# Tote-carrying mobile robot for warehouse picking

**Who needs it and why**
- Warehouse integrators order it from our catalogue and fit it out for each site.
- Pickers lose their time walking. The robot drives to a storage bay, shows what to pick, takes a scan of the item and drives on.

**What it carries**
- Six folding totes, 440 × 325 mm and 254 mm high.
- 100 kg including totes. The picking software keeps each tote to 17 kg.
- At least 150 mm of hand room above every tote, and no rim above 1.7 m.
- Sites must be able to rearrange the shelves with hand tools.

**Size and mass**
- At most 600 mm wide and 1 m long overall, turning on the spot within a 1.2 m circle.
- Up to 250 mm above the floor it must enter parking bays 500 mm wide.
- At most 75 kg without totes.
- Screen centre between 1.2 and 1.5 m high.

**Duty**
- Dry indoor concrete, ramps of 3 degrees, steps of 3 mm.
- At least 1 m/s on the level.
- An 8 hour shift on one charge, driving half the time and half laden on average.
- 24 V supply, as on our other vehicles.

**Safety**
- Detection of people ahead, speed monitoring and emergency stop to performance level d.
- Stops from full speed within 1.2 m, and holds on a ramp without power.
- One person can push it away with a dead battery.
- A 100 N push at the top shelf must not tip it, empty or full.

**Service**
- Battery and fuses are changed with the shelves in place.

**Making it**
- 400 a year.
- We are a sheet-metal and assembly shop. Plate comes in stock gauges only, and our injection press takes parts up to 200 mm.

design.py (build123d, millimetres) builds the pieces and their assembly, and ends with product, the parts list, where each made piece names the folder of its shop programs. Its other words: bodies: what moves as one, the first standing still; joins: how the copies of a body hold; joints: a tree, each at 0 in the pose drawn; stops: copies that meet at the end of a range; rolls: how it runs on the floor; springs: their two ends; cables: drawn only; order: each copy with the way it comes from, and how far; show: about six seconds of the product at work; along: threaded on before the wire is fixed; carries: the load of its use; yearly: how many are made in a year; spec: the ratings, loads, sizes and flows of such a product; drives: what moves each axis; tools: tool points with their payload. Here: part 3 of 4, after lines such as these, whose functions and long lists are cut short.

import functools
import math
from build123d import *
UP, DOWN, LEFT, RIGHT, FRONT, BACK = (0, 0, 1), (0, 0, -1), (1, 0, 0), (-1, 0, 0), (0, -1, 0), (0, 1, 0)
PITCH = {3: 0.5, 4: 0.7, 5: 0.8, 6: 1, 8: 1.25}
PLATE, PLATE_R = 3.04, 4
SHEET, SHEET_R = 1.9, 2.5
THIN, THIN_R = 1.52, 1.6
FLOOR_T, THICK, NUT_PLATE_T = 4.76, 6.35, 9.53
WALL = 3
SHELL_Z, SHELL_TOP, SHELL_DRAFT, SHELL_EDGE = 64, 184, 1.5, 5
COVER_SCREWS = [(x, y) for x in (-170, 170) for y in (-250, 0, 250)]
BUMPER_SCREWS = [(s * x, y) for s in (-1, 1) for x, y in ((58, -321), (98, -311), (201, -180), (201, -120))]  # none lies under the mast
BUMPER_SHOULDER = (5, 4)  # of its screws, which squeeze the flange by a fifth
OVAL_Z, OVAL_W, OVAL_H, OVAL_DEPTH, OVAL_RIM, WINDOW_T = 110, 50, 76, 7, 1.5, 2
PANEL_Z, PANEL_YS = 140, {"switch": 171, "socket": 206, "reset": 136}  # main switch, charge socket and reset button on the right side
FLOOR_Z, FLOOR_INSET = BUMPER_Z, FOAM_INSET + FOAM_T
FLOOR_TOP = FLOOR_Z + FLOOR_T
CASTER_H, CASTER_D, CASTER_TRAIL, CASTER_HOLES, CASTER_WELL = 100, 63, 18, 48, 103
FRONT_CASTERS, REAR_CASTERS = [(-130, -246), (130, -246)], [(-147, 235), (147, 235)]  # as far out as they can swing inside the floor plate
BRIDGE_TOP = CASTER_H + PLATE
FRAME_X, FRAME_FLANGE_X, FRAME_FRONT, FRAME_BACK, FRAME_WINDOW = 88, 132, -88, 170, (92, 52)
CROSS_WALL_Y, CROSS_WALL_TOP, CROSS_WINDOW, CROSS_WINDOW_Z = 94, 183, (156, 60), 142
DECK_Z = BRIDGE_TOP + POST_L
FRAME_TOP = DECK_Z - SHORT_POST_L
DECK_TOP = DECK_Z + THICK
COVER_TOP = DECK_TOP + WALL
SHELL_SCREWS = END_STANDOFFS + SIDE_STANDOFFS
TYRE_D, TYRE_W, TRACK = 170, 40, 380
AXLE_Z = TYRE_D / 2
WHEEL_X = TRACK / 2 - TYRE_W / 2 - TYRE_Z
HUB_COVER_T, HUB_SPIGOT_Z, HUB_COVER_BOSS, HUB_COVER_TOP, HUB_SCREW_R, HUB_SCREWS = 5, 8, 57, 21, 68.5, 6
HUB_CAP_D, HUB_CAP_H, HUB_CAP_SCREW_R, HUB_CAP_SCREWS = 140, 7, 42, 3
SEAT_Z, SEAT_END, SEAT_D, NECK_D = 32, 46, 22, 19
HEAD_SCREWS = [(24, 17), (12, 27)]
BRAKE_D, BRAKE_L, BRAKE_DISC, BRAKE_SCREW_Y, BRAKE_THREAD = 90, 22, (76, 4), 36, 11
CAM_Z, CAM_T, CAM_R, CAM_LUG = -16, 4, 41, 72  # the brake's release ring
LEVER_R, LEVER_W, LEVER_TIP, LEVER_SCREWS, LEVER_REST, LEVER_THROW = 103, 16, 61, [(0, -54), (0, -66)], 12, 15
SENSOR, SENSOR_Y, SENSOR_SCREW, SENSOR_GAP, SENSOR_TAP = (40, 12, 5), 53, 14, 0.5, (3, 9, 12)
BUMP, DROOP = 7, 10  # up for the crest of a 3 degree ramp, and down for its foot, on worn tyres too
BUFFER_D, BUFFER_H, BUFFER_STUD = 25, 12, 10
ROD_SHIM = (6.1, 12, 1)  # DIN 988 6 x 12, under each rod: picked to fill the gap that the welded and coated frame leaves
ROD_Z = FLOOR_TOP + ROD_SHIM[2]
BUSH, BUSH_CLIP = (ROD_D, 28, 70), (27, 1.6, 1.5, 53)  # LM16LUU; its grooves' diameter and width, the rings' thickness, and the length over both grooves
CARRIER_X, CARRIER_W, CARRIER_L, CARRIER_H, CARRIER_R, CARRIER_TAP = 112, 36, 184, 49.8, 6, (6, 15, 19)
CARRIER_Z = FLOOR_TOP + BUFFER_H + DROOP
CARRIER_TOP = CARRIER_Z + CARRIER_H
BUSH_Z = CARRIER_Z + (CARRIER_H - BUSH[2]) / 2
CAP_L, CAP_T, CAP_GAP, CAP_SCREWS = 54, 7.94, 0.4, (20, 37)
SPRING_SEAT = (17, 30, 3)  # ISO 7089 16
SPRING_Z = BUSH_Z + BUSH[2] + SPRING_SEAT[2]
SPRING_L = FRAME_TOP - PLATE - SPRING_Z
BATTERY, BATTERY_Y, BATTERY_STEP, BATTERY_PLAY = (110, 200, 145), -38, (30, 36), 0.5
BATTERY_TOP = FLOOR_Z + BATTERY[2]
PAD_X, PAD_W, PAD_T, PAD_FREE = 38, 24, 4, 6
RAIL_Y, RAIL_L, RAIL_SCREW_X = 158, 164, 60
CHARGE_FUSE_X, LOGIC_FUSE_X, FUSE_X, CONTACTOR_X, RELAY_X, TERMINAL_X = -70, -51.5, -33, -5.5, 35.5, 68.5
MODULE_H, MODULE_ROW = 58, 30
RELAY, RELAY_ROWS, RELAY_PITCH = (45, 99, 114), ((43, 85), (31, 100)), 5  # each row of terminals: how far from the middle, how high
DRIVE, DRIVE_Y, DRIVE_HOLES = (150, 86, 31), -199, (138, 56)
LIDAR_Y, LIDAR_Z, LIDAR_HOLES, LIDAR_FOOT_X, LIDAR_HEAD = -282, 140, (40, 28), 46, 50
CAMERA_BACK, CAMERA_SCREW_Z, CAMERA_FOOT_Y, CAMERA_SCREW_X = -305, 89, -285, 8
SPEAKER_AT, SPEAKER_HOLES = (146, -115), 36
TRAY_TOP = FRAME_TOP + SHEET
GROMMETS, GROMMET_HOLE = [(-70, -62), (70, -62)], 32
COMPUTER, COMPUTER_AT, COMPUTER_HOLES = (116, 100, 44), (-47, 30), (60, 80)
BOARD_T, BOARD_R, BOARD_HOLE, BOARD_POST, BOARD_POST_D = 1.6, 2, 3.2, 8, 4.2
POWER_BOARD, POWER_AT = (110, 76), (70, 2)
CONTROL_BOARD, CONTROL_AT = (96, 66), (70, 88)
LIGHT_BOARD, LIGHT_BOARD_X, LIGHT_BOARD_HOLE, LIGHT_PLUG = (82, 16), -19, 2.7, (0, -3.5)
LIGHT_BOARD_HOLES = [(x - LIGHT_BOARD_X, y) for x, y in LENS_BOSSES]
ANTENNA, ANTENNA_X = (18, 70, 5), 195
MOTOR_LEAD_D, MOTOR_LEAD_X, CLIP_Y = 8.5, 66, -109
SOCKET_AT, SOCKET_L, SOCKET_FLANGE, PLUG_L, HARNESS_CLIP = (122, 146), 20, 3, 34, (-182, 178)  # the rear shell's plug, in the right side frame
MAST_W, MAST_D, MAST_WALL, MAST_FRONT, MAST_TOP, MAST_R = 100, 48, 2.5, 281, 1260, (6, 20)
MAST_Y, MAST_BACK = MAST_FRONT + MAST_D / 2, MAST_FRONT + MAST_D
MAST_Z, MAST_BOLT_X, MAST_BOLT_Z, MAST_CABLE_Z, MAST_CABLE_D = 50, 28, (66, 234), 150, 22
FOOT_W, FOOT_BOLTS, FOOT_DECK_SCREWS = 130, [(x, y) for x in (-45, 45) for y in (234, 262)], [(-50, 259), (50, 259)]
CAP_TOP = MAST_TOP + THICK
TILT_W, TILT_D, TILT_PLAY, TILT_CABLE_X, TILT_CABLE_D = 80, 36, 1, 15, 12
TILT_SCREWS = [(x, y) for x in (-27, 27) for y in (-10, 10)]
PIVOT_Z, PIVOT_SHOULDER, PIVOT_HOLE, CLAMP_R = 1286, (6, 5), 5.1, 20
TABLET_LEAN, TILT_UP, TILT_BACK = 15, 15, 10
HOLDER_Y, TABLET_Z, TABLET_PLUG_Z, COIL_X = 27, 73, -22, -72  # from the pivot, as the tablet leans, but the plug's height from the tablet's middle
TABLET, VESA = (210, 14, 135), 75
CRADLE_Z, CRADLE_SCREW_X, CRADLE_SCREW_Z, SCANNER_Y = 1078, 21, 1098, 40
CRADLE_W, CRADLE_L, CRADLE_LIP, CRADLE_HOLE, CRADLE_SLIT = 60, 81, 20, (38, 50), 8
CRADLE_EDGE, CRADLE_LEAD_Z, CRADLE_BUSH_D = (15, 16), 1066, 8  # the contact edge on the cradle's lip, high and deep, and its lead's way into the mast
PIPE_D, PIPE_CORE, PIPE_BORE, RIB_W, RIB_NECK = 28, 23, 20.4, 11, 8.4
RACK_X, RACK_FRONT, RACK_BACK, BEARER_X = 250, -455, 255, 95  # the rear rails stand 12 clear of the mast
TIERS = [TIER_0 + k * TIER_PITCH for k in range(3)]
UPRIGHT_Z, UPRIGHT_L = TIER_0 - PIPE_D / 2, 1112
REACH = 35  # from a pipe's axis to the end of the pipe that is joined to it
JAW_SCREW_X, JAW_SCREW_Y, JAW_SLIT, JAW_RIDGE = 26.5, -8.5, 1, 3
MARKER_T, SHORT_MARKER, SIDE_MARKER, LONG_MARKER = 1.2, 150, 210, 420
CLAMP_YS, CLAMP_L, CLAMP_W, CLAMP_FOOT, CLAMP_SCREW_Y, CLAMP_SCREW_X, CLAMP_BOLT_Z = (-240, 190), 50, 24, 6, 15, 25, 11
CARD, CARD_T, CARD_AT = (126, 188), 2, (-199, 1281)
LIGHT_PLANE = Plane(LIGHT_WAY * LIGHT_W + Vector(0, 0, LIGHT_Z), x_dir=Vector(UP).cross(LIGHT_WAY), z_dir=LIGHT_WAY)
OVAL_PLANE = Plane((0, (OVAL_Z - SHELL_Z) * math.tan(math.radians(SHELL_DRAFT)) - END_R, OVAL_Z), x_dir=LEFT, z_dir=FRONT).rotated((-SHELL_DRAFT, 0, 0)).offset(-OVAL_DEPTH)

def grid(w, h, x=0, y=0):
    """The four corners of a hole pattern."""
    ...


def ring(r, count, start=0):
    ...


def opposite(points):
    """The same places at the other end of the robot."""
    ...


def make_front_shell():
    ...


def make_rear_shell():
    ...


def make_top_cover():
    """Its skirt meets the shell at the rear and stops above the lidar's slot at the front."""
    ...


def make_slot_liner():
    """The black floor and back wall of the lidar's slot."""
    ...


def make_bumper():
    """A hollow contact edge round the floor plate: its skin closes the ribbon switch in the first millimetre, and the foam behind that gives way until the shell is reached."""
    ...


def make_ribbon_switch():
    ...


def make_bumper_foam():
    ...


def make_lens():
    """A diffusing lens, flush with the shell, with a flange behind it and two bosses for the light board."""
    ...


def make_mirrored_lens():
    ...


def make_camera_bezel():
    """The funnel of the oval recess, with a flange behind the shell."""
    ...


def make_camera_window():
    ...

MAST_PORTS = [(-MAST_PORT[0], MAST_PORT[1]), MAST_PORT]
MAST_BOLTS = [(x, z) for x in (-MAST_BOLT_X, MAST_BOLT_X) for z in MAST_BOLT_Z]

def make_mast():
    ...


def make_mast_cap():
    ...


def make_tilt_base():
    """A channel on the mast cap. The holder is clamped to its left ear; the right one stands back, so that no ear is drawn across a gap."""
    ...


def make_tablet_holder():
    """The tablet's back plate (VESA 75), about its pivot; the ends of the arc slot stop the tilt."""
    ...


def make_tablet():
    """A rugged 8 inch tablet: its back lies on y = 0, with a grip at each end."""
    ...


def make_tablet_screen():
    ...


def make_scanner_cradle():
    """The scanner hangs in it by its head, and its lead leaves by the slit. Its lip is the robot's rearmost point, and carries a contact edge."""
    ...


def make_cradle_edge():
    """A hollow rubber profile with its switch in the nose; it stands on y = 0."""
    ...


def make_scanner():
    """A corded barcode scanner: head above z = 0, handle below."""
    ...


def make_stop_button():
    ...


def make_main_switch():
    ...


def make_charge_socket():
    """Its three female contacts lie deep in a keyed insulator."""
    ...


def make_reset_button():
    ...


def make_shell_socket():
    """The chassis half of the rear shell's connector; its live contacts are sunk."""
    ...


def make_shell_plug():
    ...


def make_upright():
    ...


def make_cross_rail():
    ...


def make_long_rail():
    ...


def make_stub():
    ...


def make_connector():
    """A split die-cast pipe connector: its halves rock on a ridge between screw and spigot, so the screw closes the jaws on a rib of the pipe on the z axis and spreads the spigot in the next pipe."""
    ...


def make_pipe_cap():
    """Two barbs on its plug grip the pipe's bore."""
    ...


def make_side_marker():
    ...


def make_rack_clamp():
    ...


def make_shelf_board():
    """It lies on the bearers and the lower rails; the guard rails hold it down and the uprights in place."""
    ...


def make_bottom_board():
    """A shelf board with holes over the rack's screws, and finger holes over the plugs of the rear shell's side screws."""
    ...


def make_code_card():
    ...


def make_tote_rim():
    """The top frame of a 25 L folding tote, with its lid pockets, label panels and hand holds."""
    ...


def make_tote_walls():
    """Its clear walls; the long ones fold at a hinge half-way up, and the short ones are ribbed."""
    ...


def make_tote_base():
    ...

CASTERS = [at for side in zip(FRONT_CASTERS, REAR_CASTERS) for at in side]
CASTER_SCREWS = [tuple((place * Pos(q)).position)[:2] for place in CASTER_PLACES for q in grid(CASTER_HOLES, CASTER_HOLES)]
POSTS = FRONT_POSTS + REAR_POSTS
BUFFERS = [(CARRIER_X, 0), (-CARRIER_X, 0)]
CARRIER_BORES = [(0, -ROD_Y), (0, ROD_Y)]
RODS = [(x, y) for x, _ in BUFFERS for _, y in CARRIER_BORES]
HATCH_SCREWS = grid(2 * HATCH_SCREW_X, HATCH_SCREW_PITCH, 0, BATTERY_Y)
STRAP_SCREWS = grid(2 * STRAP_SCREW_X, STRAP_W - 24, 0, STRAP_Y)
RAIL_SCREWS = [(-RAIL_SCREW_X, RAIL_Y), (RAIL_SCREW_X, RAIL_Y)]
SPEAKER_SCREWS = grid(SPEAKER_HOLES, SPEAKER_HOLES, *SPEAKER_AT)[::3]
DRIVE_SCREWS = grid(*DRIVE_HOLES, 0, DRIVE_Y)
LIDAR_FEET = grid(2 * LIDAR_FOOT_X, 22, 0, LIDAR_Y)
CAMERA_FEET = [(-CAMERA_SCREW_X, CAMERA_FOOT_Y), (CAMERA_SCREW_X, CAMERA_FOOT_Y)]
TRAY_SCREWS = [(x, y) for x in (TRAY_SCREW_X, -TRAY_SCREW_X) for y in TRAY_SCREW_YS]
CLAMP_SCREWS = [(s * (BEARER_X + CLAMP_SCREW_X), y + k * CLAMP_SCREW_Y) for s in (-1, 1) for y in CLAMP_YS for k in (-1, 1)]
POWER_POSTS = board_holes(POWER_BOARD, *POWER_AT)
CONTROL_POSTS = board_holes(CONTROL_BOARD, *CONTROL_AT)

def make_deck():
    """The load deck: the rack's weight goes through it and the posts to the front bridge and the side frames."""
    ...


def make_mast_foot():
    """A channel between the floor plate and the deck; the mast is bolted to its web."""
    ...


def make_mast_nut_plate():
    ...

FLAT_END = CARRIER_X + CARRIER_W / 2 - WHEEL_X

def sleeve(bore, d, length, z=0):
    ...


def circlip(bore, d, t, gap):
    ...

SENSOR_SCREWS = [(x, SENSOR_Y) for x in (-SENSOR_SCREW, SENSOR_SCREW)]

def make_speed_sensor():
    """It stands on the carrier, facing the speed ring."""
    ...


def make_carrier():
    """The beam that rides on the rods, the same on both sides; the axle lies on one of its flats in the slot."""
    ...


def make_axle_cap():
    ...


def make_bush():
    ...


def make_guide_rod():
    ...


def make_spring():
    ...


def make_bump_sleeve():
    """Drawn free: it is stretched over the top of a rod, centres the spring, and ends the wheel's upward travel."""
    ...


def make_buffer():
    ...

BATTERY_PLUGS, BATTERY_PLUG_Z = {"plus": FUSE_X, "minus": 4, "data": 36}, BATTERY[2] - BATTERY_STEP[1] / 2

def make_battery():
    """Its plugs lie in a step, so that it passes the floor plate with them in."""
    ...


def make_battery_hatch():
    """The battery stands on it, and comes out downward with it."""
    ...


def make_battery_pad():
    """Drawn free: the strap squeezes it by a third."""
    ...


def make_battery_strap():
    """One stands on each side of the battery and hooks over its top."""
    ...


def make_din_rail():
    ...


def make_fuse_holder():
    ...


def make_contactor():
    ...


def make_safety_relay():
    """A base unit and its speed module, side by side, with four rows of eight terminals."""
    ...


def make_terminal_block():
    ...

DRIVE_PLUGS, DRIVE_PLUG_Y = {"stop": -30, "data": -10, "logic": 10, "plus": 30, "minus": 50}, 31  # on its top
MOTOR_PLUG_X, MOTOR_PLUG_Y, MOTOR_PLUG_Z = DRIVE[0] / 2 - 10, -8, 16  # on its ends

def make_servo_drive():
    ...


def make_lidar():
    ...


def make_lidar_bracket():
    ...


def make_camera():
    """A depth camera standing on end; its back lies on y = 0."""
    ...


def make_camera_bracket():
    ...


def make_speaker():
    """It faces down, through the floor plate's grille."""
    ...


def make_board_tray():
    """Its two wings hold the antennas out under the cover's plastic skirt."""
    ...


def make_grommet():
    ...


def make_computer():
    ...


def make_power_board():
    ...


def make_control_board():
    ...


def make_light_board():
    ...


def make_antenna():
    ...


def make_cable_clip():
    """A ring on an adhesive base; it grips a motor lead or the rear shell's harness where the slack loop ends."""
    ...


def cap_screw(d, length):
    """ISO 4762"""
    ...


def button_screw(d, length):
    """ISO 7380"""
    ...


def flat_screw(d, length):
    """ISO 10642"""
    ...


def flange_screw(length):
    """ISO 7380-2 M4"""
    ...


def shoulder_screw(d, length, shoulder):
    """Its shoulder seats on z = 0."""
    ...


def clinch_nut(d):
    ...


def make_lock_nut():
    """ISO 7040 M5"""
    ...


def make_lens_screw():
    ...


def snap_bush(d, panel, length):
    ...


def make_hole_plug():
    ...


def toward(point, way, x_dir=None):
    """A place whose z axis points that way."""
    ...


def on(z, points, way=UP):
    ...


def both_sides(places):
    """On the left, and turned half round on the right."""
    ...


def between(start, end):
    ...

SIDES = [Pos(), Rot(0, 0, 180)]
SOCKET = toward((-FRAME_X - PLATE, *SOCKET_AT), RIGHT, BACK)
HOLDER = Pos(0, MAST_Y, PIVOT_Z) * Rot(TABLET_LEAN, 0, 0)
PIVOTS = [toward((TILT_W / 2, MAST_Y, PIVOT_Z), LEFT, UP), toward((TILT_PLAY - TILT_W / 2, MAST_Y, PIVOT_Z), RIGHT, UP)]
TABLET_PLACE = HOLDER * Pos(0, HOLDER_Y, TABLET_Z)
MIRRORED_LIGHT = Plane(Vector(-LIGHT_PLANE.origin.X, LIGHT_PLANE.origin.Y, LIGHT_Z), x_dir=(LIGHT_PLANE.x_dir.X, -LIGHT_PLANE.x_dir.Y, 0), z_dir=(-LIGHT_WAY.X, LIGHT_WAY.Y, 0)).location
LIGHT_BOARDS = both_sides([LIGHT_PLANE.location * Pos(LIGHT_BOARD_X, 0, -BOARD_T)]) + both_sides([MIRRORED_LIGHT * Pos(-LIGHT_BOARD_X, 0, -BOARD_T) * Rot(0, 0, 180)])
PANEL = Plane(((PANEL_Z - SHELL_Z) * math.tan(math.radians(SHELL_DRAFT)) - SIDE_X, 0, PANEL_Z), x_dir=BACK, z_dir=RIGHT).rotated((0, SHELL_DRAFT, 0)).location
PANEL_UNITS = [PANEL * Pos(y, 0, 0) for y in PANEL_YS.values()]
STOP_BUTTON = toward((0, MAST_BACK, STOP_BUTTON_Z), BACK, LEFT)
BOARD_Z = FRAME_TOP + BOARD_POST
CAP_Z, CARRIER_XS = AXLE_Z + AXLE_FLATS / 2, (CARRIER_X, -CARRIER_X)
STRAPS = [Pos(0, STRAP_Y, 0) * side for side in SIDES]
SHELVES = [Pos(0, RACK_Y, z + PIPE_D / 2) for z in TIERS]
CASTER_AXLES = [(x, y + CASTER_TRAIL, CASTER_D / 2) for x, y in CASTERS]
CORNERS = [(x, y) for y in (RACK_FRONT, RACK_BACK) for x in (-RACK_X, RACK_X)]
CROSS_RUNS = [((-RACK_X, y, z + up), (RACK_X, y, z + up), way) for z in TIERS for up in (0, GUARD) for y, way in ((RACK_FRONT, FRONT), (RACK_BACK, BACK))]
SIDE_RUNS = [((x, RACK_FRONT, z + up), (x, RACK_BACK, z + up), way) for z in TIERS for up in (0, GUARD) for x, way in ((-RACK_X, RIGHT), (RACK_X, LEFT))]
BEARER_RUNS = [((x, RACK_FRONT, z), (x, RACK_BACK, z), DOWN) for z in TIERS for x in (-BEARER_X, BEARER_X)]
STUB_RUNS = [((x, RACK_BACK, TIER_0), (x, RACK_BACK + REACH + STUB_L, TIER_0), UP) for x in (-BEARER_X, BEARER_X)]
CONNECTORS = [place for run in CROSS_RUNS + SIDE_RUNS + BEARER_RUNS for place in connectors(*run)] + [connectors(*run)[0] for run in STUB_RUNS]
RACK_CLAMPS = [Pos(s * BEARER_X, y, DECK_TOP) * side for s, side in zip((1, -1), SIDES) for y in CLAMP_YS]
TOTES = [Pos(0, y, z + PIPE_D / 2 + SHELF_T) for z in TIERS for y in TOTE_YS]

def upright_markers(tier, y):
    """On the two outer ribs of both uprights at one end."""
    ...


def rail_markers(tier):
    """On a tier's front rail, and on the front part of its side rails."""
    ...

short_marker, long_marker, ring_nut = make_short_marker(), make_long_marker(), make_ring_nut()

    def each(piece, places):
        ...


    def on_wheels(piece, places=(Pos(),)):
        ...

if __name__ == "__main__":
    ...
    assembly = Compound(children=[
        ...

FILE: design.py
        *on_wheels(cap_screw(5, 45), on(FLAT_END - CARRIER_W, [(0, -BRAKE_SCREW_Y), (0, BRAKE_SCREW_Y)], DOWN)),  # Brake screw
        *each(make_carrier(), both_sides([Pos(CARRIER_X, 0, 0)])),  # Carrier
        *on_wheels(make_speed_sensor()),  # Speed sensor
        *on_wheels(button_screw(3, 12), on(FLAT_END + SENSOR[2], SENSOR_SCREWS)),  # Sensor screw
        *each(make_bush(), on(BUSH_Z, RODS)),  # Bush
        *each(circlip(BUSH_CLIP[0], BUSH_CLIP[0] + 6, BUSH_CLIP[2], 3), on(CARRIER_Z - BUSH_CLIP[2], RODS) + on(CARRIER_TOP, RODS)),  # Bush clip
        *each(make_axle_cap(), [Pos(x, 0, CAP_Z) for x in CARRIER_XS]),  # Axle cap
        *each(cap_screw(6, 20), on(CAP_Z + CAP_T, [at for x in CARRIER_XS for at in grid(*CAP_SCREWS, x, 0)])),  # Axle cap screw
        *each(make_guide_rod(), on(ROD_Z, RODS)),  # Guide rod
        *each(sleeve(*ROD_SHIM), on(FLOOR_TOP, RODS)),  # Rod shim
        *each(button_screw(6, 16), on(FLOOR_Z, RODS, DOWN) + on(FRAME_TOP, RODS)),  # Rod screw
        *each(sleeve(*SPRING_SEAT), on(BUSH_Z + BUSH[2], RODS)),  # Spring seat
        *each(make_spring(), on(SPRING_Z, RODS)),  # Spring
        *each(make_bump_sleeve(), on(SPRING_Z + BUMP, RODS)),  # Bump sleeve
        *each(make_buffer(), on(FLOOR_TOP, BUFFERS)),  # Buffer
        Pos() * make_mast_foot(),  # Mast foot-1
        *each(clinch_nut(6), on(FLOOR_TOP + PLATE, FOOT_BOLTS)),  # Foot nut
        *each(clinch_nut(6), on(DECK_Z - PLATE, FOOT_DECK_SCREWS, DOWN)),  # Stay nut
        toward((0, MAST_FRONT - PLATE, MAST_CABLE_Z), FRONT, LEFT) * snap_bush(MAST_CABLE_D, PLATE, PLATE + MAST_WALL + NUT_PLATE_T + 1),  # Mast bush-1
        Pos(0, MAST_Y, 0) * make_mast(),  # Mast-1
        toward((0, MAST_FRONT + MAST_WALL, MAST_CABLE_Z), BACK, LEFT) * make_mast_nut_plate(),  # Mast nut plate-1
        *each(cap_screw(8, 16), [toward((x, MAST_FRONT - PLATE, z), FRONT, LEFT) for x, z in MAST_BOLTS]),  # Mast screw
        *each(button_screw(6, 12), on(FLOOR_Z, FOOT_BOLTS, DOWN)),  # Foot screw
        Pos(0, BATTERY_Y, FLOOR_Z) * make_battery(),  # Battery-1
        Pos(0, BATTERY_Y, FLOOR_Z - PLATE) * make_battery_hatch(),  # Battery hatch-1
        *each(button_screw(5, 8), on(FLOOR_Z - PLATE, HATCH_SCREWS, DOWN)),  # Hatch screw
        *each(make_battery_pad(), [strap * Pos(PAD_X, 0, BATTERY_TOP) for strap in STRAPS]),  # Battery pad
        *each(make_battery_strap(), STRAPS),  # Battery strap
        *each(button_screw(4, 6), on(FLOOR_TOP + SHEET, STRAP_SCREWS)),  # Strap screw
        Pos(0, RAIL_Y, FLOOR_TOP) * make_din_rail(),  # DIN rail-1
        *each(button_screw(4, 6), on(FLOOR_TOP + 1, RAIL_SCREWS)),  # Rail screw
        Pos(FUSE_X, RAIL_Y, FLOOR_TOP) * make_fuse_holder(),  # Main fuse-1
        Pos(LOGIC_FUSE_X, RAIL_Y, FLOOR_TOP) * make_fuse_holder(),  # Logic fuse-1
        Pos(CHARGE_FUSE_X, RAIL_Y, FLOOR_TOP) * make_fuse_holder(),  # Charge fuse-1
        Pos(CONTACTOR_X, RAIL_Y, FLOOR_TOP) * make_contactor(),  # Contactor-1
        Pos(RELAY_X, RAIL_Y, FLOOR_TOP) * make_safety_relay(),  # Safety relay-1
        Pos(TERMINAL_X, RAIL_Y, FLOOR_TOP) * make_terminal_block(),  # Terminal block-1
        Pos(0, DRIVE_Y, BRIDGE_TOP) * make_servo_drive(),  # Servo drive-1
        *each(button_screw(4, 8), on(BRIDGE_TOP + 3, DRIVE_SCREWS)),  # Drive screw
        *each(make_cable_clip(), [toward((s * FRAME_X, CLIP_Y, BRIDGE_TOP + MOTOR_PLUG_Z), (-s, 0, 0), UP) for s in (1, -1)] + on(SHELL_TOP - WALL, [HARNESS_CLIP], DOWN)),  # Cable clip
        Pos(*SPEAKER_AT, FLOOR_TOP) * make_speaker(),  # Speaker-1
        *each(button_screw(3, 6), on(FLOOR_TOP + 3, SPEAKER_SCREWS)),  # Speaker screw
        Pos(0, 0, BRIDGE_TOP) * make_camera_bracket(),  # Camera bracket-1
        Pos(0, CAMERA_BACK, OVAL_Z) * make_camera(),  # Depth camera-1
        *each(button_screw(3, 6), [toward((x, CAMERA_BACK + SHEET, CAMERA_SCREW_Z), BACK, LEFT) for x, _ in CAMERA_FEET]),  # Camera screw
        Pos(0, LIDAR_Y, BRIDGE_TOP) * make_lidar_bracket(),  # Lidar bracket-1
        Pos(0, LIDAR_Y, LIDAR_Z) * make_lidar(),  # Lidar-1
        *each(button_screw(3, 6), on(LIDAR_Z - SHEET, grid(*LIDAR_HOLES, 0, LIDAR_Y), DOWN)),  # Lidar screw
        *each(button_screw(4, 8), on(BRIDGE_TOP + SHEET, CAMERA_FEET + LIDAR_FEET)),  # Bracket screw
        Pos(0, 0, FRAME_TOP) * make_board_tray(),  # Board tray-1
        *each(make_grommet(), on(FRAME_TOP, GROMMETS)),  # Grommet
        *each(sleeve(3, BOARD_POST_D, BOARD_POST), on(FRAME_TOP, POWER_POSTS + CONTROL_POSTS)),  # Board post
        Pos(*POWER_AT, BOARD_Z) * make_power_board(),  # Power board-1
        Pos(*CONTROL_AT, BOARD_Z) * make_control_board(),  # Control board-1
        *each(button_screw(3, 6), on(BOARD_Z + BOARD_T, POWER_POSTS + CONTROL_POSTS)),  # Board screw
        Pos(*COMPUTER_AT, TRAY_TOP) * make_computer(),  # Computer-1
        *each(button_screw(4, 8), on(FRAME_TOP, grid(*COMPUTER_HOLES, *COMPUTER_AT), DOWN)),  # Computer screw
        *each(button_screw(4, 8), on(TRAY_TOP, TRAY_SCREWS)),  # Tray screw
        *each(make_bumper(), SIDES),  # Bumper
        *each(make_ribbon_switch(), SIDES),  # Ribbon switch
        *each(make_bumper_foam(), SIDES),  # Bumper foam
        *each(shoulder_screw(4, 4.5, BUMPER_SHOULDER), both_sides(on(FLOOR_TOP, BUMPER_SCREWS))),  # Bumper screw
        Pos() * make_front_shell(),  # Front shell-1
        SIDES[1] * make_rear_shell(),  # Rear shell-1
        *each(make_lens(), both_sides([LIGHT_PLANE.location])),  # Lens
        *each(make_mirrored_lens(), both_sides([MIRRORED_LIGHT])),  # Mirrored lens
        *each(make_light_board(), LIGHT_BOARDS),  # Light board
        *each(make_lens_screw(), [board * place for board in LIGHT_BOARDS for place in on(0, LIGHT_BOARD_HOLES, DOWN)]),  # Lens screw
        OVAL_PLANE.location * make_camera_bezel(),  # Camera bezel-1
        OVAL_PLANE.offset(-WINDOW_T).location * make_camera_window(),  # Camera window-1
        PANEL_UNITS[0] * make_main_switch(),  # Main switch-1
        PANEL_UNITS[1] * make_charge_socket(),  # Charge socket-1
        PANEL_UNITS[2] * make_reset_button(),  # Reset button-1
        *each(ring_nut, [unit * Pos(0, 0, -WALL - 5) for unit in PANEL_UNITS]),  # Ring nut
        Pos(0, 0, SHELL_TOP) * make_slot_liner(),  # Slot liner-1
        *each(flange_screw(12), on(SHELL_TOP + THIN, SHELL_SCREWS) + on(SHELL_TOP, opposite(SHELL_SCREWS))),  # Shell screw
        Pos(0, 0, DECK_Z) * make_deck(),  # Deck-1
        *each(clinch_nut(6), on(DECK_Z, CLAMP_SCREWS, DOWN)),  # Deck nut
        *each(flat_screw(8, 20), on(DECK_TOP, POSTS)),  # Deck screw
        *each(flat_screw(6, 16), on(DECK_TOP, FOOT_DECK_SCREWS)),  # Stay screw
        Pos() * make_top_cover(),  # Top cover-1
        *each(make_antenna(), both_sides([Pos(ANTENNA_X, 0, TRAY_TOP)])),  # Antenna
        *each(flange_screw(10), on(COVER_TOP, COVER_SCREWS)),  # Cover screw
        *each(make_hole_plug(), on(COVER_TOP, opposite(SHELL_SCREWS))),  # Hole plug
        STOP_BUTTON * make_stop_button(),  # Stop button-1
        STOP_BUTTON * Pos(0, 0, -MAST_WALL - 5) * ring_nut,  # Ring nut-4
        SOCKET * make_shell_socket(),  # Shell socket-1
        SOCKET * Pos(0, 0, -PLATE - 5) * ring_nut,  # Ring nut-5
        SOCKET * Pos(0, 0, SOCKET_FLANGE) * make_shell_plug(),  # Shell plug-1
        Pos(0, MAST_BACK, CRADLE_Z) * make_scanner_cradle(),  # Scanner cradle-1
        Pos(0, MAST_BACK + CRADLE_L, CRADLE_Z + CRADLE_LIP - CRADLE_EDGE[0] / 2) * make_cradle_edge(),  # Cradle edge-1
        toward((0, MAST_BACK, CRADLE_LEAD_Z), BACK, LEFT) * snap_bush(CRADLE_BUSH_D, MAST_WALL, 6),  # Edge bush-1
        *each(button_screw(4, 10), [toward((x, MAST_BACK + PLATE, CRADLE_SCREW_Z), BACK, LEFT) for x in (-CRADLE_SCREW_X, CRADLE_SCREW_X)]),  # Cradle screw
        Pos(0, MAST_BACK + SCANNER_Y, CRADLE_Z) * make_scanner(),  # Scanner-1
        Pos(0, MAST_Y, MAST_TOP) * make_mast_cap(),  # Mast cap-1
        *each(flat_screw(5, 20), on(CAP_TOP, [(x, y + MAST_Y) for x, y in MAST_PORTS])),  # Mast cap screw
        Pos(0, MAST_Y, CAP_TOP) * make_tilt_base(),  # Tilt base-1
        *each(cap_screw(5, 10), on(CAP_TOP + PLATE, [(x, y + MAST_Y) for x, y in TILT_SCREWS])),  # Tilt base screw
        Pos(TILT_CABLE_X, MAST_Y, CAP_TOP + PLATE) * snap_bush(TILT_CABLE_D, PLATE, PLATE + THICK + 1),  # Cable bush-1
        toward((TILT_W / 2 - PLATE, MAST_Y, PIVOT_Z + CLAMP_R), RIGHT, UP) * clinch_nut(5),  # Tilt clamp nut-1
        HOLDER * make_tablet_holder(),  # Tablet holder-1
        *each(shoulder_screw(5, 10, PIVOT_SHOULDER), PIVOTS),  # Pivot screw
        *each(make_lock_nut(), [pivot * toward((0, 0, -PLATE), DOWN, LEFT) for pivot in PIVOTS]),  # Pivot nut
        toward((TILT_W / 2 + PLATE, MAST_Y, PIVOT_Z + CLAMP_R), LEFT, UP) * cap_screw(5, 10),  # Tilt clamp screw-1
        TABLET_PLACE * make_tablet(),  # Tablet-1
        TABLET_PLACE * make_tablet_screen(),  # Tablet screen-1
        *each(button_screw(4, 8), [TABLET_PLACE * toward((x, -PLATE, z), FRONT, LEFT) for x, z in grid(VESA, VESA)]),  # Tablet screw
        *each(make_upright(), on(UPRIGHT_Z, CORNERS)),  # Upright
        *each(make_cross_rail(), [between(a, b) for a, b, _ in CROSS_RUNS]),  # Cross rail
        *each(make_long_rail(), [between(a, b) for a, b, _ in SIDE_RUNS + BEARER_RUNS]),  # Long rail
        *each(make_stub(), [between(a, b) for a, b, _ in STUB_RUNS]),  # Stub
        *each(make_connector(), CONNECTORS),  # Connector
        *each(cap_screw(5, 20), [place * toward((JAW_SCREW_X, JAW_SCREW_Y, 0), FRONT, LEFT) for place in CONNECTORS]),  # Connector screw
        *each(make_pipe_cap(), on(UPRIGHT_Z + UPRIGHT_L, CORNERS) + on(UPRIGHT_Z, CORNERS, DOWN) + [toward(b, BACK, UP) for _, b, _ in STUB_RUNS]),  # Pipe cap
        *each(make_rack_clamp(), RACK_CLAMPS),  # Rack clamp
        *each(cap_screw(5, 25), [clamp * toward((-CLAMP_W / 2, 0, CLAMP_BOLT_Z), RIGHT, UP) for clamp in RACK_CLAMPS]),  # Rack clamp screw

        *each(cap_screw(6, 16), on(DECK_TOP + CLAMP_FOOT, CLAMP_SCREWS)),  # Rack screw
        *each(short_marker, upright_markers(0, RACK_FRONT)),  # Brown short marker
        *each(short_marker, upright_markers(1, RACK_FRONT)),  # Yellow short marker
        *each(short_marker, upright_markers(2, RACK_FRONT)),  # Green short marker
        *each(short_marker, upright_markers(0, RACK_BACK) + upright_markers(1, RACK_BACK)),  # Blue short marker
        *each(long_marker, rail_markers(0)),  # Brown long marker
        *each(long_marker, rail_markers(1)),  # Yellow long marker
        *each(long_marker, rail_markers(2)),  # Green long marker
        toward((-LONG_MARKER / 2, RACK_BACK, TIERS[1]), LEFT, BACK) * long_marker,  # Blue long marker-1
        *each(make_side_marker(), [toward((s * RACK_X, RACK_BACK - REACH, TIERS[1]), FRONT, (s, 0, 0)) for s in (-1, 1)]),  # Blue side marker
        SHELVES[0] * make_bottom_board(),  # Bottom board-1
        *each(make_shelf_board(), SHELVES[1:]),  # Shelf board
        toward((CARD_AT[0], RACK_BACK + PIPE_D / 2, CARD_AT[1]), BACK, LEFT) * make_code_card(),  # Code card-1
        *each(make_tote_base(), TOTES),  # Tote base
        *each(make_tote_walls(), TOTES),  # Tote walls
        *each(make_tote_rim(), TOTES),  # Tote rim
    ])


# ---- The product

def some(name, first, last=None):
    """Copies first to last of a piece; with one number, all copies up to it."""
    return [f"{name}-{k}" for k in (range(first, last + 1) if last else range(1, first + 1))]


def share(name, n, each):
    """The n-th set of so many copies."""
    return some(name, (n - 1) * each + 1, n * each)


def put(copies, way=None, travel=30):
    step = {"put": [copies] if isinstance(copies, str) else copies}
    return {**step, "from": list(way), "travel": travel} if way else step


def group(name, *steps):
    return {"group": name, "steps": list(steps)}


def made(name, material, finish, **more):
    return {name: {"folder": name.lower().replace(" ", "_"), "material": material, "finish": finish, **more}}


def bought(name, what, finish=None, material=None, grams=None, **more):
    return {name: {"bought": what, **{k: v for k, v in dict(finish=finish, material=material, grams=grams).items() if v}, **more}}


def thread(d, start, end, male=False, pitch=None):
    return {"male": male, "d": d, "pitch": pitch or PITCH[d], "from": list(start), "to": list(end)}


def lead(d, colour, *corners, bodies=("frame", "frame"), held=2):
    """A cable along straight runs, bent at each corner to 3.2 diameters; so many of its points are held on the first body."""
    line = [Vector(q) for q in corners]
    ways = [(b - a).normalized() for a, b in zip(line, line[1:])]
    through = [(line[0], ways[0])]
    for q, a, b in zip(line[1:], ways, ways[1:]):
        back = max(3.2 * d * math.tan(math.radians(a.get_angle(b)) / 2), d)
        through += [(q - a * back, a), (q + b * back, b)]
    through.append((line[-1], ways[-1]))
    return {"d": d, "finish": colour, "through": [[bodies[k >= held], list(q), list(way)] for k, (q, way) in enumerate(through)]}


def point(place, x=0, y=0, z=0):
    return (place * Pos(x, y, z)).position


def from_board(board_at, plug, height):
    """The first two corners of a cable that rises from a board's plug."""
    x, y = board_at[0] + plug[0], board_at[1] + plug[1]
    return (x, y, BOARD_Z + BOARD_T), (x, y, height)


def down_grommet(which, dx, dy, high, low):
    x, y = GROMMETS[which][0] + dx, GROMMETS[which][1] + dy
    return (x, y, high), (x, y, low)


def into_terminal(x, row, height):
    """The last two corners of a wire that comes down into a rail unit; row -1 is the front one."""
    return (x, RAIL_Y + MODULE_ROW * row, height), (x, RAIL_Y + MODULE_ROW * row, FLOOR_TOP + MODULE_H - 4)


def into_relay(k, row, height):
    """The same for terminal k of the safety relay; rows 1 and -1 are the upper ones, 2 and -2 the outer."""
    (y, z), x = RELAY_ROWS[2 - abs(row)], RELAY_X + (k - 3.5) * RELAY_PITCH
    return (x, RAIL_Y + math.copysign(y, row), height), (x, RAIL_Y + math.copysign(y, row), FLOOR_TOP + z - 4)


def into_drive(plug, height):
    x, y = DRIVE_PLUGS[plug], DRIVE_Y + DRIVE_PLUG_Y
    return (x, y, height), (x, y, BRIDGE_TOP + DRIVE[2] + 3)


def from_battery(plug, height):
    """The first corners of a battery lead: a loop through the cross wall's window, which lets the battery down through its hatch."""
    x, z, low = BATTERY_PLUGS[plug], FLOOR_Z + BATTERY_PLUG_Z, CROSS_WINDOW_Z - 20
    return (x, BATTERY_FACE, z), (x, CROSS_WALL_Y - 24, z), (x, CROSS_WALL_Y - 24, low), (x, CROSS_WALL_Y + 8, low), (x, CROSS_WALL_Y + 8, height)


def from_socket(dy, dz, x):
    """The first two corners of a wire that leaves the back of the rear shell's socket."""
    y, z = SOCKET_AT[0] + dy, SOCKET_AT[1] + dz
    return (point(SOCKET, z=-SOCKET_L).X, y, z), (x, y, z)


def from_harness(dx, dz, y):
    """The first two corners of a lead that branches from the rear shell's harness, behind its clip."""
    x, z = BREAKOUT[0] + dx, BREAKOUT[2] + dz
    return (x, BREAKOUT[1], z), (x, y, z)


def into_panel(unit, x):
    """The last two corners of a lead to a unit in the rear shell."""
    return (x, PANEL_YS[unit], PANEL_Z), (point(PANEL, z=-30).X, PANEL_YS[unit], PANEL_Z)


def into_light(k):
    """The same for light board k."""
    return point(LIGHT_BOARDS[k - 1], *LIGHT_PLUG, -25), point(LIGHT_BOARDS[k - 1], *LIGHT_PLUG)


def coiled_lead():
    """The scanner's lead: down from the tablet, eleven turns, and a loop into the handle."""
    r, top, pitch, turns, y = 13, 1232, 12, 11, MAST_BACK - 4
    plug, handle = point(TABLET_PLACE, COIL_X, 6, -TABLET[2] / 2 - 5), (0, MAST_BACK + SCANNER_Y + 2, CRADLE_Z - 58)
    through = [["tablet", list(plug), list(point(TABLET_PLACE, z=-1) - TABLET_PLACE.position)], ["frame", [COIL_X + 4, y + 8, top + 28], [0.2, -0.3, -1]]]
    for k, (x, z) in enumerate(ring(1, 6) * turns):
        through.append(["frame", [COIL_X + r * x, y - r * z, top - k * pitch / 6], [-z, -x, -pitch / (2 * math.pi * r)]])
    through += [["frame", [COIL_X + 10, y - 6, 1068], [0, 0.2, -1]], ["frame", [-46, handle[1] - 14, handle[2] - 4], [0.45, 0.4, -0.8]],
                ["frame", [-16, handle[1], handle[2] - 22], LEFT], ["frame", list(handle), UP]]
    return {"d": 4, "finish": "black rubber", "through": through}


BLACK, GREY, ALLOY = "black rubber", "grey plastic", "aluminium"
STEEL, SHEET_ALLOY, PROFILE, BAR = "structural steel S355", "aluminium 5052-H32", "aluminium 6063-T6", "aluminium 6061-T6"
CHASSIS_PAINT, BLACK_PAINT, SILVER = "#3c4043 paint", "#111214 paint", "#9aa3a3 paint"
TOTE_NAME, CASTER_NAME = "folding tote 25 L, 440 x 325", "swivel castor 63 mm, crowned polyurethane tread of 60 Shore D, 80 kg"
STATOR_NAME = "frameless outer-rotor servo motor stator, 113 x 30, 24 V 250 W, 6 N m, 18 N m peak"
BRAKE_NAME = "thin spring-applied brake 90 x 22 with square bore, economiser, and latching hand release with its switch, 6 N m, 24 V 3 W"
TABLET_NAME = "rugged tablet 8 inch, 5 V 10 W"
PANEL_THREAD = [thread(22, (0, 0, 0), (0, 0, -14), True, 1.5)]
SCREWS = {"ISO4762 M8x16": ["Post", "Mast"], "ISO4762 M6x20": ["Axle cap"], "ISO4762 M6x16": ["Rack"], "ISO4762 M5x45": ["Brake"], "ISO4762 M5x25": ["Rack clamp"],
          "ISO4762 M5x10": ["Tilt base", "Tilt clamp"], "ISO7380 M6x16": ["Rod"], "ISO7380 M6x12": ["Caster", "Foot"], "ISO7380 M5x8": ["Hatch"], "ISO7380 M4x12": ["Standoff", "Hub"], "ISO7380 M4x10": ["Cradle"],
          "ISO7380 M4x8": ["Drive", "Computer", "Bracket", "Tray", "Tablet", "Lever"], "ISO7380 M4x6": ["Strap", "Rail"], "ISO7380 M3x12": ["Sensor"], "ISO7380 M3x8": ["Hub cap"],
          "ISO7380 M3x6": ["Encoder", "Speaker", "Camera", "Lidar", "Board"], "ISO10642 M8x20": ["Deck"], "ISO10642 M6x16": ["Stay"], "ISO10642 M5x20": ["Mast cap"], "TAPPING 2.2x6.5": ["Lens"]}
NUTS = {"CLINCH M6": ["Caster", "Foot", "Stay", "Deck"], "CLINCH M5": ["Tilt clamp"], "CLINCH M4": ["Bridge", "Tray"], "ISO7040 M5": ["Pivot"]}
MARKER_FINISH = {"Brown": "#6b3a36 plastic", "Yellow": "#e6d21e plastic", "Green": "#6fb52c plastic", "Blue": "#1f46a8 plastic"}

pieces = {
    **made("Floor plate", STEEL, CHASSIS_PAINT), **made("Front bridge", STEEL, CHASSIS_PAINT), **made("Bridge rib", STEEL, CHASSIS_PAINT),
    **made("Side frame", STEEL, CHASSIS_PAINT), **made("Mirrored side frame", STEEL, CHASSIS_PAINT), **made("Cross wall", STEEL, CHASSIS_PAINT), **made("Caster bracket", STEEL, CHASSIS_PAINT),
    **made("Deck post", "free-cutting steel 11SMnPb30", "zinc steel"), **made("Short post", "free-cutting steel 11SMnPb30", "zinc steel"),
    **made("Short standoff", BAR, ALLOY), **made("Long standoff", BAR, ALLOY),
    **made("Deck", SHEET_ALLOY, "black anodised aluminium"), **made("Mast foot", STEEL, "zinc steel"), **made("Mast nut plate", STEEL, "zinc steel"),
    **made("Axle", "steel C45", "blackened steel"), **made("Hub", BAR, "black anodised aluminium"), **made("Hub cover", BAR, "black anodised aluminium"),
    **made("Tyre", "rubber NR", BLACK), **made("Hub cap", "ABS", "#1b1c1e plastic"), **made("Carrier", BAR, ALLOY), **made("Axle cap", STEEL, "zinc steel"),
    **made("Guide rod", "hardened shaft steel", "steel"), **made("Spring", "spring steel", "zinc steel"), **made("Bump sleeve", "TPU", "#d8a23a plastic"),
    **made("Release lever", STEEL, BLACK_PAINT), **made("Battery hatch", SHEET_ALLOY, ALLOY),
    **made("Battery strap", "steel DC01", "zinc steel"), **made("Battery pad", "foam", BLACK), **made("Camera bracket", "steel DC01", "zinc steel"), **made("Lidar bracket", "steel DC01", "zinc steel"),
    **made("Board tray", SHEET_ALLOY, ALLOY), **made("Power board", "FR4", "green"), **made("Control board", "FR4", "green"), **made("Light board", "FR4", "white"),
    **made("Bumper", "rubber EPDM", BLACK), **made("Front shell", "ABS", SILVER), **made("Rear shell", "ABS", SILVER), **made("Top cover", "ABS", "#7b8385 paint"),
    **made("Slot liner", SHEET_ALLOY, BLACK_PAINT), **made("Lens", "PC", "#3f9bff plastic"), **made("Mirrored lens", "PC", "#3f9bff plastic"),
    **made("Camera bezel", "ABS", "#c4c9ca paint"), **made("Camera window", "acrylic", "#08080c plastic"),  # black to the eye, clear to infrared
    **made("Mast", PROFILE, "#a9aeb2 paint"), **made("Mast cap", SHEET_ALLOY, BLACK_PAINT), **made("Tilt base", STEEL, BLACK_PAINT),
    **made("Tablet holder", STEEL, BLACK_PAINT), **made("Scanner cradle", STEEL, BLACK_PAINT),
    **made("Upright", PROFILE, ALLOY), **made("Cross rail", PROFILE, ALLOY), **made("Long rail", PROFILE, ALLOY), **made("Stub", PROFILE, ALLOY), **made("Rack clamp", PROFILE, ALLOY),
    **made("Code card", "ABS", "white plastic"), **made("Shelf board", "ABS", "#17181a plastic"), **made("Bottom board", "ABS", "#17181a plastic"),
    "Blue side marker": {"folder": "side_marker", "material": "PVC", "finish": MARKER_FINISH["Blue"]},
    **{f"{colour} {length} marker": {"folder": f"{length}_marker", "material": "PVC", "finish": finish} for colour, finish in MARKER_FINISH.items() for length in ("short", "long")},
    **{f"{use} screw": {"bought": screw} for screw, uses in SCREWS.items() for use in uses},
    **{f"{use} nut": {"bought": nut} for nut, uses in NUTS.items() for use in uses},
    **bought("Pivot screw", "shoulder screw 6 x 5, M5", "stainless steel", "stainless steel", threads=[thread(5, (0, 0, 0), (0, 0, -10), True)]),
    **bought("Bumper screw", "shoulder screw 5 x 4, M4", "stainless steel", "stainless steel", threads=[thread(4, (0, 0, 0), (0, 0, -4.5), True)]),
    **bought("Shell screw", "flanged button screw ISO 7380-2 M4x12", "blackened steel", "steel", threads=[thread(4, (0, 0, 0), (0, 0, -12), True)]),
    **bought("Cover screw", "flanged button screw ISO 7380-2 M4x10", "blackened steel", "steel", threads=[thread(4, (0, 0, 0), (0, 0, -10), True)]),
    **bought("Cable bush", "nylon snap bushing 12", "black plastic", "PA6"), **bought("Mast bush", "nylon snap bushing 22", "black plastic", "PA6"), **bought("Hole plug", "nylon snap-in hole plug 12", GREY, "PA6"),
    **bought("Lead sleeve", "silicone sleeving 6 x 0.5", "white rubber", "silicone"), **bought("Cable seal", "rubber sealing insert for an 8.5 mm cable", BLACK, "rubber NBR"),
    **bought("Cable clip", "self-adhesive stand-off cable clip 8.5", "black plastic", "PA6"), **bought("Wave washer", "wave spring washer 15.3 x 20, 60 N at 0.8 high", "spring steel", "spring steel", 0.3),
    **bought("Board post", "STANDOFF M3x8"), **bought("Key", "parallel key DIN 6885 A 6x6x12", "steel", "steel"),
    **bought("Caster plate", CASTER_NAME, "zinc steel", "steel", 170), **bought("Caster fork", CASTER_NAME, "zinc steel", "steel", 220), **bought("Caster wheel", CASTER_NAME, "#44474a plastic", "polyurethane", 95),
    **bought("Stator", STATOR_NAME, "steel", "electrical steel", 900, threads=[thread(3, (x, y, SEAT_Z), (x, y, SEAT_Z + 6)) for x, y in HEAD_SCREWS]),
    **bought("Winding", STATOR_NAME, "copper", "copper", 410), **bought("Rotor", "frameless outer-rotor servo motor magnet ring, 128 x 32, 30 poles", "steel", "steel", 590),
    **bought("Encoder ring", "magnetic encoder ring, 4096 lines", "black plastic", "ferrite", 14), **bought("Encoder head", "magnetic encoder read head with Hall tracks, 5 V", "green plastic", "FR4", 4),
    **bought("Cover bearing inner", "BEARING 6005"), **bought("Cover bearing outer", "BEARING 6005"), **bought("Hub bearing inner", "BEARING 6002"), **bought("Hub bearing outer", "BEARING 6002"),
    **bought("Shaft seal", "rotary shaft seal 22 x 35 x 6", BLACK, "rubber NBR", 5),
    **bought("Axle circlip", "circlip DIN 471 25", "blackened steel", "spring steel", flexible=True), **bought("Cover circlip", "circlip DIN 472 47", "blackened steel", "spring steel", flexible=True),
    **bought("Brake", BRAKE_NAME, "zinc steel", "steel", 760, threads=[thread(5, (0, y, FLAT_END), (0, y, FLAT_END + BRAKE_THREAD)) for y in (-BRAKE_SCREW_Y, BRAKE_SCREW_Y)]),
    **bought("Brake disc", BRAKE_NAME, "#5a4a3a plastic", "bakelite", 30),
    **bought("Brake cam", BRAKE_NAME, "zinc steel", "steel", 45, threads=[thread(4, (x, y, CAM_Z), (x, y, CAM_Z + CAM_T)) for x, y in LEVER_SCREWS]),
    **bought("Speed ring", "magnetic encoder ring 94 x 118 x 2, read from its face", "black plastic", "ferrite", 30), **bought("Speed sensor", "two-channel sin/cos safety read head, PL d, 5 V", "#e8c21a plastic", "PA6", 15),
    **bought("Bush", "sealed linear ball bushing LM16LUU, 16 x 28 x 70", "steel", "steel", 145), **bought("Bush clip", "the bushing maker's external circlip for its groove of 27 x 1.6", "blackened steel", "spring steel", flexible=True), **bought("Spring seat", "ISO7089 M16"),
    **bought("Buffer", "rubber buffer 25 x 12 with M6 stud, 70 Shore A", BLACK, "rubber NR", 15, threads=[thread(6, (0, 0, 0), (0, 0, -BUFFER_STUD), True)]), **bought("Rod shim", "shim ring DIN 988 6 x 12 x 1", "steel", "steel"),
    **bought("Ribbon switch", "ribbon switch 14 wide for contact edges, with 8k2 end resistor", "yellow rubber", "PVC", 45), **bought("Bumper foam", "self-adhesive polyurethane foam tape 14 x 10", BLACK, "foam", 12),
    **bought("Cradle edge", "self-adhesive hollow contact edge 15 x 16 x 60, 10 mm overtravel, with 8k2 end resistor", BLACK, "rubber EPDM", 12), **bought("Edge bush", "nylon snap bushing 8", "black plastic", "PA6"),
    **bought("Shell socket", "keyed panel socket 22 mm, touch-proof female contacts, 4 for 20 A and 12 for signals", "black plastic", "PA6", 25, threads=[*PANEL_THREAD, thread(20, (0, 0, SOCKET_FLANGE + 1), (0, 0, SOCKET_FLANGE + 10), True, 1.5)]),
    **bought("Shell plug", "keyed cable plug with coupling ring, 4 pins for 20 A and 12 for signals", "black plastic", "PA6", 30, threads=[thread(20, (0, 0, 0), (0, 0, 10), pitch=1.5)]),
    **bought("Battery", "lithium-ion battery pack 24 V 28 Ah 30 A with BMS protection and thermistor", "#1f6fd0 plastic", "ABS", 6000),
    **bought("DIN rail", "top-hat rail EN 60715 35 x 7.5 x 164", "zinc steel", "steel"), **bought("Main fuse", "DIN rail fuse holder with 30 A fuse, 10 x 38", "#d9d9d2 plastic", "PA6", 70),
    **bought("Logic fuse", "DIN rail fuse holder with 5 A fuse, 10 x 38", "#d9d9d2 plastic", "PA6", 70), **bought("Charge fuse", "DIN rail fuse holder with 16 A fuse, 10 x 38", "#d9d9d2 plastic", "PA6", 70),
    **bought("Contactor", "DIN rail DC contactor 40 A with mirror contact, coil 24 V 3 W", GREY, "PA6", 300),
    **bought("Safety relay", "configurable DIN rail safety relay 45 x 99 x 114, PL d, with safe speed, direction and stop-ramp monitor for two sin/cos encoders, safe outputs, CAN, 24 V 5 W", "#e8c21a plastic", "PA6", 300),
    **bought("Terminal block", "DIN rail distribution terminal block 40 A", "#2b62b8 plastic", "PA6", 45),
    **bought("Servo drive", "dual hub servo drive 24 V, 2 x 15 A, 2 x 30 A peak, CAN, logic supply, inrush limiter, quick-stop and safe torque off inputs", "black anodised aluminium", "aluminium", 430),
    **bought("Speaker", "loudspeaker 40 mm, 8 ohm 2 W", "black plastic", "ABS", 35),
    **bought("Depth camera", "infrared depth camera, USB 5 V 2 W", "#2a2c2f plastic", "aluminium", 60, threads=[thread(3, (x, 0, CAMERA_SCREW_Z - OVAL_Z), (x, -7, CAMERA_SCREW_Z - OVAL_Z)) for x, _ in CAMERA_FEET]),
    **bought("Lidar", "2D safety lidar 270 degrees with switched fields and two safe outputs, Ethernet, 24 V 4 W", "#08080a plastic", "PC", 200, threads=[thread(3, (x, y, 0), (x, y, 7)) for x, y in grid(*LIDAR_HOLES)]),
    **bought("Computer", "fan-cooled embedded computer with wireless LAN, 24 V 30 W", "#26282b paint", "aluminium", 650, threads=[thread(4, (x, y, 0), (x, y, 8)) for x, y in grid(*COMPUTER_HOLES)]),
    **bought("Grommet", "rubber grommet 32", BLACK, "rubber EPDM"), **bought("Antenna", "self-adhesive on-metal wireless LAN antenna 70 x 18 x 5", "black plastic", "ABS", 8),
    **bought("Main switch", "rotary main switch 22 mm, 10 A", "black plastic", "PA6", 40, threads=PANEL_THREAD), **bought("Charge socket", "keyed charge socket 22 mm, 3 touch-proof female contacts, 20 A", "#2a2c2f plastic", "PA6", 30, threads=PANEL_THREAD),
    **bought("Stop button", "emergency stop button 22 mm, two NC contacts", "#c8141c plastic", "PA6", 40, threads=PANEL_THREAD), **bought("Reset button", "lit push button 22 mm, one NO contact, 24 V", "#1f46a8 plastic", "PA6", 25, threads=PANEL_THREAD),
    **bought("Ring nut", "ring nut M22 x 1.5", "black plastic", "PA6", threads=[thread(22, (0, 0, 0), (0, 0, 5), pitch=1.5)]),
    **bought("Tablet", TABLET_NAME, "#1a1b1d plastic", "PC", 600, threads=[thread(4, (x, 0, z), (x, 7, z)) for x, z in grid(VESA, VESA)]), **bought("Tablet screen", TABLET_NAME, "#dfe8f6 plastic", "glass", 50),
    **bought("Scanner", "handheld barcode scanner, USB 5 V 1 W", "#1d1e21 plastic", "ABS", 150),
    **bought("Connector", "die-cast split connector for 28 mm ribbed pipe", "#b4b7b8 paint", "aluminium", 36, threads=[thread(5, (JAW_SCREW_X, JAW_SLIT / 2, 0), (JAW_SCREW_X, PIPE_D / 2, 0))]),
    **bought("Connector screw", "ISO4762 M5x20", "zinc steel"), **bought("Pipe cap", "end cap for 28 mm ribbed pipe", "#c9ccce plastic", "PP"),
    **bought("Tote base", TOTE_NAME, "#4f9fe6 plastic", "PP", 380, prop=True), **bought("Tote walls", TOTE_NAME, "clear", "PP", 480, prop=True), **bought("Tote rim", TOTE_NAME, "#5aaaf0 plastic", "PP", 280, prop=True),
}

bodies = {"frame": ["Floor plate-1"], "tablet": ["Tablet holder-1", "Tablet-1", "Tablet screen-1", *some("Tablet screw", 4)]}
joints = [{"name": "tablet tilt", "type": "hinge", "on": "frame", "moves": "tablet", "at": [0, MAST_Y, PIVOT_Z], "axis": LEFT, "range": [-TILT_UP, TILT_BACK], "holds_by": ["Tilt clamp screw-1", "Tablet holder-1"]}]
stops = [{"joint": "tablet tilt", "at": end, "between": ["Tablet holder-1", "Tilt clamp screw-1"]} for end in (-TILT_UP, TILT_BACK)]
drives, wheels, springs, cables = [], [], [], []

# The chassis: its plates stand in the floor plate's slots and are joined by MIG stitch welds
FRAMES, RIBS, CASTER_BRACKETS = ["Side frame-1", "Mirrored side frame-1"], some("Bridge rib", 2), some("Caster bracket", 2)
joins = [["Floor plate-1", plate, "weld"] for plate in ("Front bridge-1", "Cross wall-1", *FRAMES, *RIBS, *CASTER_BRACKETS)]
joins += [[plate, "Front bridge-1", "weld"] for plate in FRAMES + RIBS] + [[frame, plate, "weld"] for frame, bracket in zip(FRAMES, CASTER_BRACKETS[::-1]) for plate in ("Cross wall-1", bracket)]
joins += [[nut, sheet, "press"] for sheet, nuts in {
    "Front bridge-1": some("Caster nut", 8) + some("Bridge nut", 10), FRAMES[0]: share("Tray nut", 1, 2), FRAMES[1]: share("Tray nut", 2, 2),
    CASTER_BRACKETS[0]: share("Caster nut", 3, 4), CASTER_BRACKETS[1]: share("Caster nut", 4, 4), "Mast foot-1": some("Foot nut", 4) + some("Stay nut", 2), "Deck-1": some("Deck nut", 8), "Tilt base-1": ["Tilt clamp nut-1"]}.items() for nut in nuts]
order = [
    put("Floor plate-1"), put(RIBS, UP), group("front bridge", put("Front bridge-1"), put(some("Caster nut", 8), UP, 10), put(some("Bridge nut", 10), DOWN, 10)), put("@front bridge", UP, 70),
    *[step for n, bracket in enumerate(CASTER_BRACKETS, 3) for step in (group(bracket, put(bracket), put(share("Caster nut", n, 4), UP, 10)), put(f"@{bracket}", UP, 70))],
    *[step for n, frame in enumerate(FRAMES, 1) for step in (group(f"side frame {n}", put(frame), put(share("Tray nut", n, 2), DOWN, 10)), put(f"@side frame {n}", UP, 80))], put("Cross wall-1", UP, 160),
    put(some("Deck post", 2) + some("Short post", 2) + some("Short standoff", 2), UP), put(some("Post screw", 4) + some("Standoff screw", 2), DOWN),
    put(some("Buffer", 2), UP, 15),
]

for n, (side, s) in enumerate((("left", 1), ("right", -1)), 1):
    def one(*names):
        return [f"{name}-{n}" for name in names]

    out, inward, carrier, wheel, release = (s, 0, 0), (-s, 0, 0), f"{side} carrier", f"{side} wheel", f"{side} brake release"
    bushes, sleeves, rods, seats, coils, bumps = (share(name, n, 2) for name in ("Bush", "Lead sleeve", "Guide rod", "Spring seat", "Spring", "Bump sleeve"))
    low_clips, top_clips = share("Bush clip", n, 2), share("Bush clip", n + 2, 2)
    bodies[carrier] = [*one("Carrier", "Axle cap", "Speed sensor", "Brake", "Axle", "Axle circlip", "Key", "Cable seal", "Wave washer", "Stator", "Winding", "Encoder head", "Cover bearing inner", "Hub bearing inner"),
                       *bushes, *low_clips, *top_clips, *seats, *sleeves, *share("Axle cap screw", n, 4), *share("Sensor screw", n, 2), *share("Brake screw", n, 2), *share("Encoder screw", n, 2)]
    bodies[wheel] = [*one("Hub", "Rotor", "Tyre", "Hub cover", "Cover circlip", "Shaft seal", "Brake disc", "Encoder ring", "Speed ring", "Hub cap", "Cover bearing outer", "Hub bearing outer"),
                     *share("Hub screw", n, HUB_SCREWS), *share("Hub cap screw", n, HUB_CAP_SCREWS)]
    bodies[release] = [*one("Brake cam", "Release lever"), *share("Lever screw", n, 2)]
    # The floor sets each carrier against its springs; lifted off the floor, it lies on its buffer
    joints += [{"name": f"{side} suspension", "type": "slide", "on": "frame", "moves": carrier, "at": [s * CARRIER_X, 0, AXLE_Z], "axis": UP, "range": [-DROOP, BUMP], "holds_by": "load"},
               {"name": wheel, "type": "hinge", "on": carrier, "moves": wheel, "at": [s * TRACK / 2, 0, AXLE_Z], "axis": LEFT},
               {"name": release, "type": "hinge", "on": carrier, "moves": release, "at": [s * (WHEEL_X + CAM_Z + CAM_T / 2), 0, AXLE_Z], "axis": out, "range": [0, LEVER_THROW], "holds_by": one("Brake cam", "Brake")}]
    stops += [{"joint": f"{side} suspension", "at": -DROOP, "between": one("Carrier", "Buffer")}, {"joint": f"{side} suspension", "at": BUMP, "between": [seats[0], bumps[0]]}]
    stops += [{"joint": release, "at": end, "between": one("Brake cam", "Brake")} for end in (0, LEVER_THROW)]
    springs += [{"copy": coil, "from": [carrier, [s * CARRIER_X, y, SPRING_Z]], "to": ["frame", [s * CARRIER_X, y, SPRING_Z + SPRING_L]]} for coil, (_, y) in zip(coils, CARRIER_BORES)]
    drives.append({"joint": wheel, "by": one("Stator", "Rotor"), "rated": 6, "peak": 18, "speed": 810, "brake": True})
    wheels.append([wheel, f"Tyre-{n}"])
    joins += [[*one(a, b), how] for a, b, how in (
        ("Stator", "Axle", "press"), ("Cover bearing inner", "Axle", "press"), ("Cover bearing outer", "Hub cover", "press"), ("Hub bearing outer", "Hub", "press"),
        ("Axle circlip", "Axle", "snap"), ("Cover circlip", "Hub cover", "snap"), ("Shaft seal", "Hub cover", "press"), ("Encoder ring", "Hub cover", "glue"),
        ("Speed ring", "Hub cover", "glue"), ("Cable seal", "Axle", "press"), ("Rotor", "Hub", "glue"), ("Tyre", "Hub", "overmould"))]
    joins += [[clip, bush, "snap"] for clip, bush in zip(low_clips + top_clips, bushes * 2)] + [[bump, rod, "press"] for bump, rod in zip(bumps, rods)]
    joins += [[copy, f"Axle-{n}", "press"] for copy in sleeves] + [[f"Cable clip-{n}", FRAMES[n - 1], "glue"]]
    # The cover's bearing is pressed on the axle by its inner ring, through the seal's empty seat; the seal goes in last.
    # The unit slides in under the side frame's flange with its springs held down. Its rods are shimmed, and settle in their screws' clearance while the carrier holds them parallel.
    order += [
        group(f"{side} drive unit",
              put(one("Axle")), put([*one("Key"), sleeves[0]], UP, 12), put(sleeves[1], DOWN, 12), put(one("Cable seal"), inward, 12),
              group(f"{side} stator", put(one("Stator", "Winding")), put(one("Encoder head"), inward), put(share("Encoder screw", n, 2), inward)), put(f"@{side} stator", out, 50), put(one("Wave washer"), out, 15),
              group(f"{side} hub cover", put(one("Hub cover")), put(one("Cover bearing inner", "Cover bearing outer"), out), put(one("Cover circlip", "Encoder ring"), out, 10)), put(f"@{side} hub cover", inward, 85),
              put(one("Axle circlip"), inward, 70), put(one("Shaft seal"), inward, 60),
              group(f"{side} hub", put(one("Hub")), put(one("Tyre"), out, 50), put(one("Hub bearing inner", "Hub bearing outer"), inward, 60), put(one("Rotor"), inward, 45)), put(f"@{side} hub", out, 60),
              put(share("Hub screw", n, HUB_SCREWS), inward), put(one("Speed ring"), inward, 70), put(one("Hub cap"), out), put(share("Hub cap screw", n, HUB_CAP_SCREWS), out),
              group(f"{side} brake", put(one("Brake", "Brake disc", "Brake cam")), put(one("Release lever"), out), put(share("Lever screw", n, 2), out)), put(f"@{side} brake", inward, 125),
              group(f"{side} slide", put(one("Carrier")), put(bushes, UP, 70), put(top_clips, UP, 15), put(low_clips, DOWN, 15), put(one("Speed sensor"), out), put(share("Sensor screw", n, 2), out)), put(f"@{side} slide", DOWN, 90),
              put(one("Axle cap"), UP), put(share("Axle cap screw", n, 4), UP, 45), put(share("Brake screw", n, 2), inward, 50), put(rods, UP, 90), put(seats, UP, 70), put(bumps, UP, 60), put(coils, UP, 70)),
        put(f"@{side} drive unit", out, 130), *[put(shim, way) for shim, way in zip(share("Rod shim", n, 2), (FRONT, BACK))], put(share("Rod screw", n, 2), DOWN), put(share("Rod screw", n + 2, 2), UP),
    ]

for n, (at, axle) in enumerate(zip(CASTERS, CASTER_AXLES), 1):
    end, side = "front" if at in FRONT_CASTERS else "rear", "left" if at[0] > 0 else "right"
    name = f"{end} {side} caster"
    bodies |= {f"{name} fork": [f"Caster fork-{n}"], f"{name} wheel": [f"Caster wheel-{n}"]}
    joints += [{"name": f"{name} swivel", "type": "hinge", "on": "frame", "moves": f"{name} fork", "at": [*at, CASTER_H - 12], "axis": UP},
               {"name": f"{name} wheel", "type": "hinge", "on": f"{name} fork", "moves": f"{name} wheel", "at": axle, "axis": LEFT}]
    wheels.append([f"{name} wheel", f"Caster wheel-{n}"])
    # One screw lies over the wheel: it is set in from the side, and the fork is swung away for the key
    *free, (last, (x, _)) = sorted(zip(share("Caster screw", n, 4), CASTER_SCREWS[4 * n - 4:]), key=lambda screw: screw[1][1])
    order += [put([f"Caster {part}-{n}" for part in ("plate", "fork", "wheel")], DOWN, 80), put([screw for screw, _ in free], DOWN, 100),
              {"put": [last], "path": [[0, 0, -14], [math.copysign(20, x - at[0]), 0, 0], [0, 0, -86]]}]

RAIL_UNITS = ["Charge fuse-1", "Logic fuse-1", "Main fuse-1", "Contactor-1", "Safety relay-1", "Terminal block-1"]
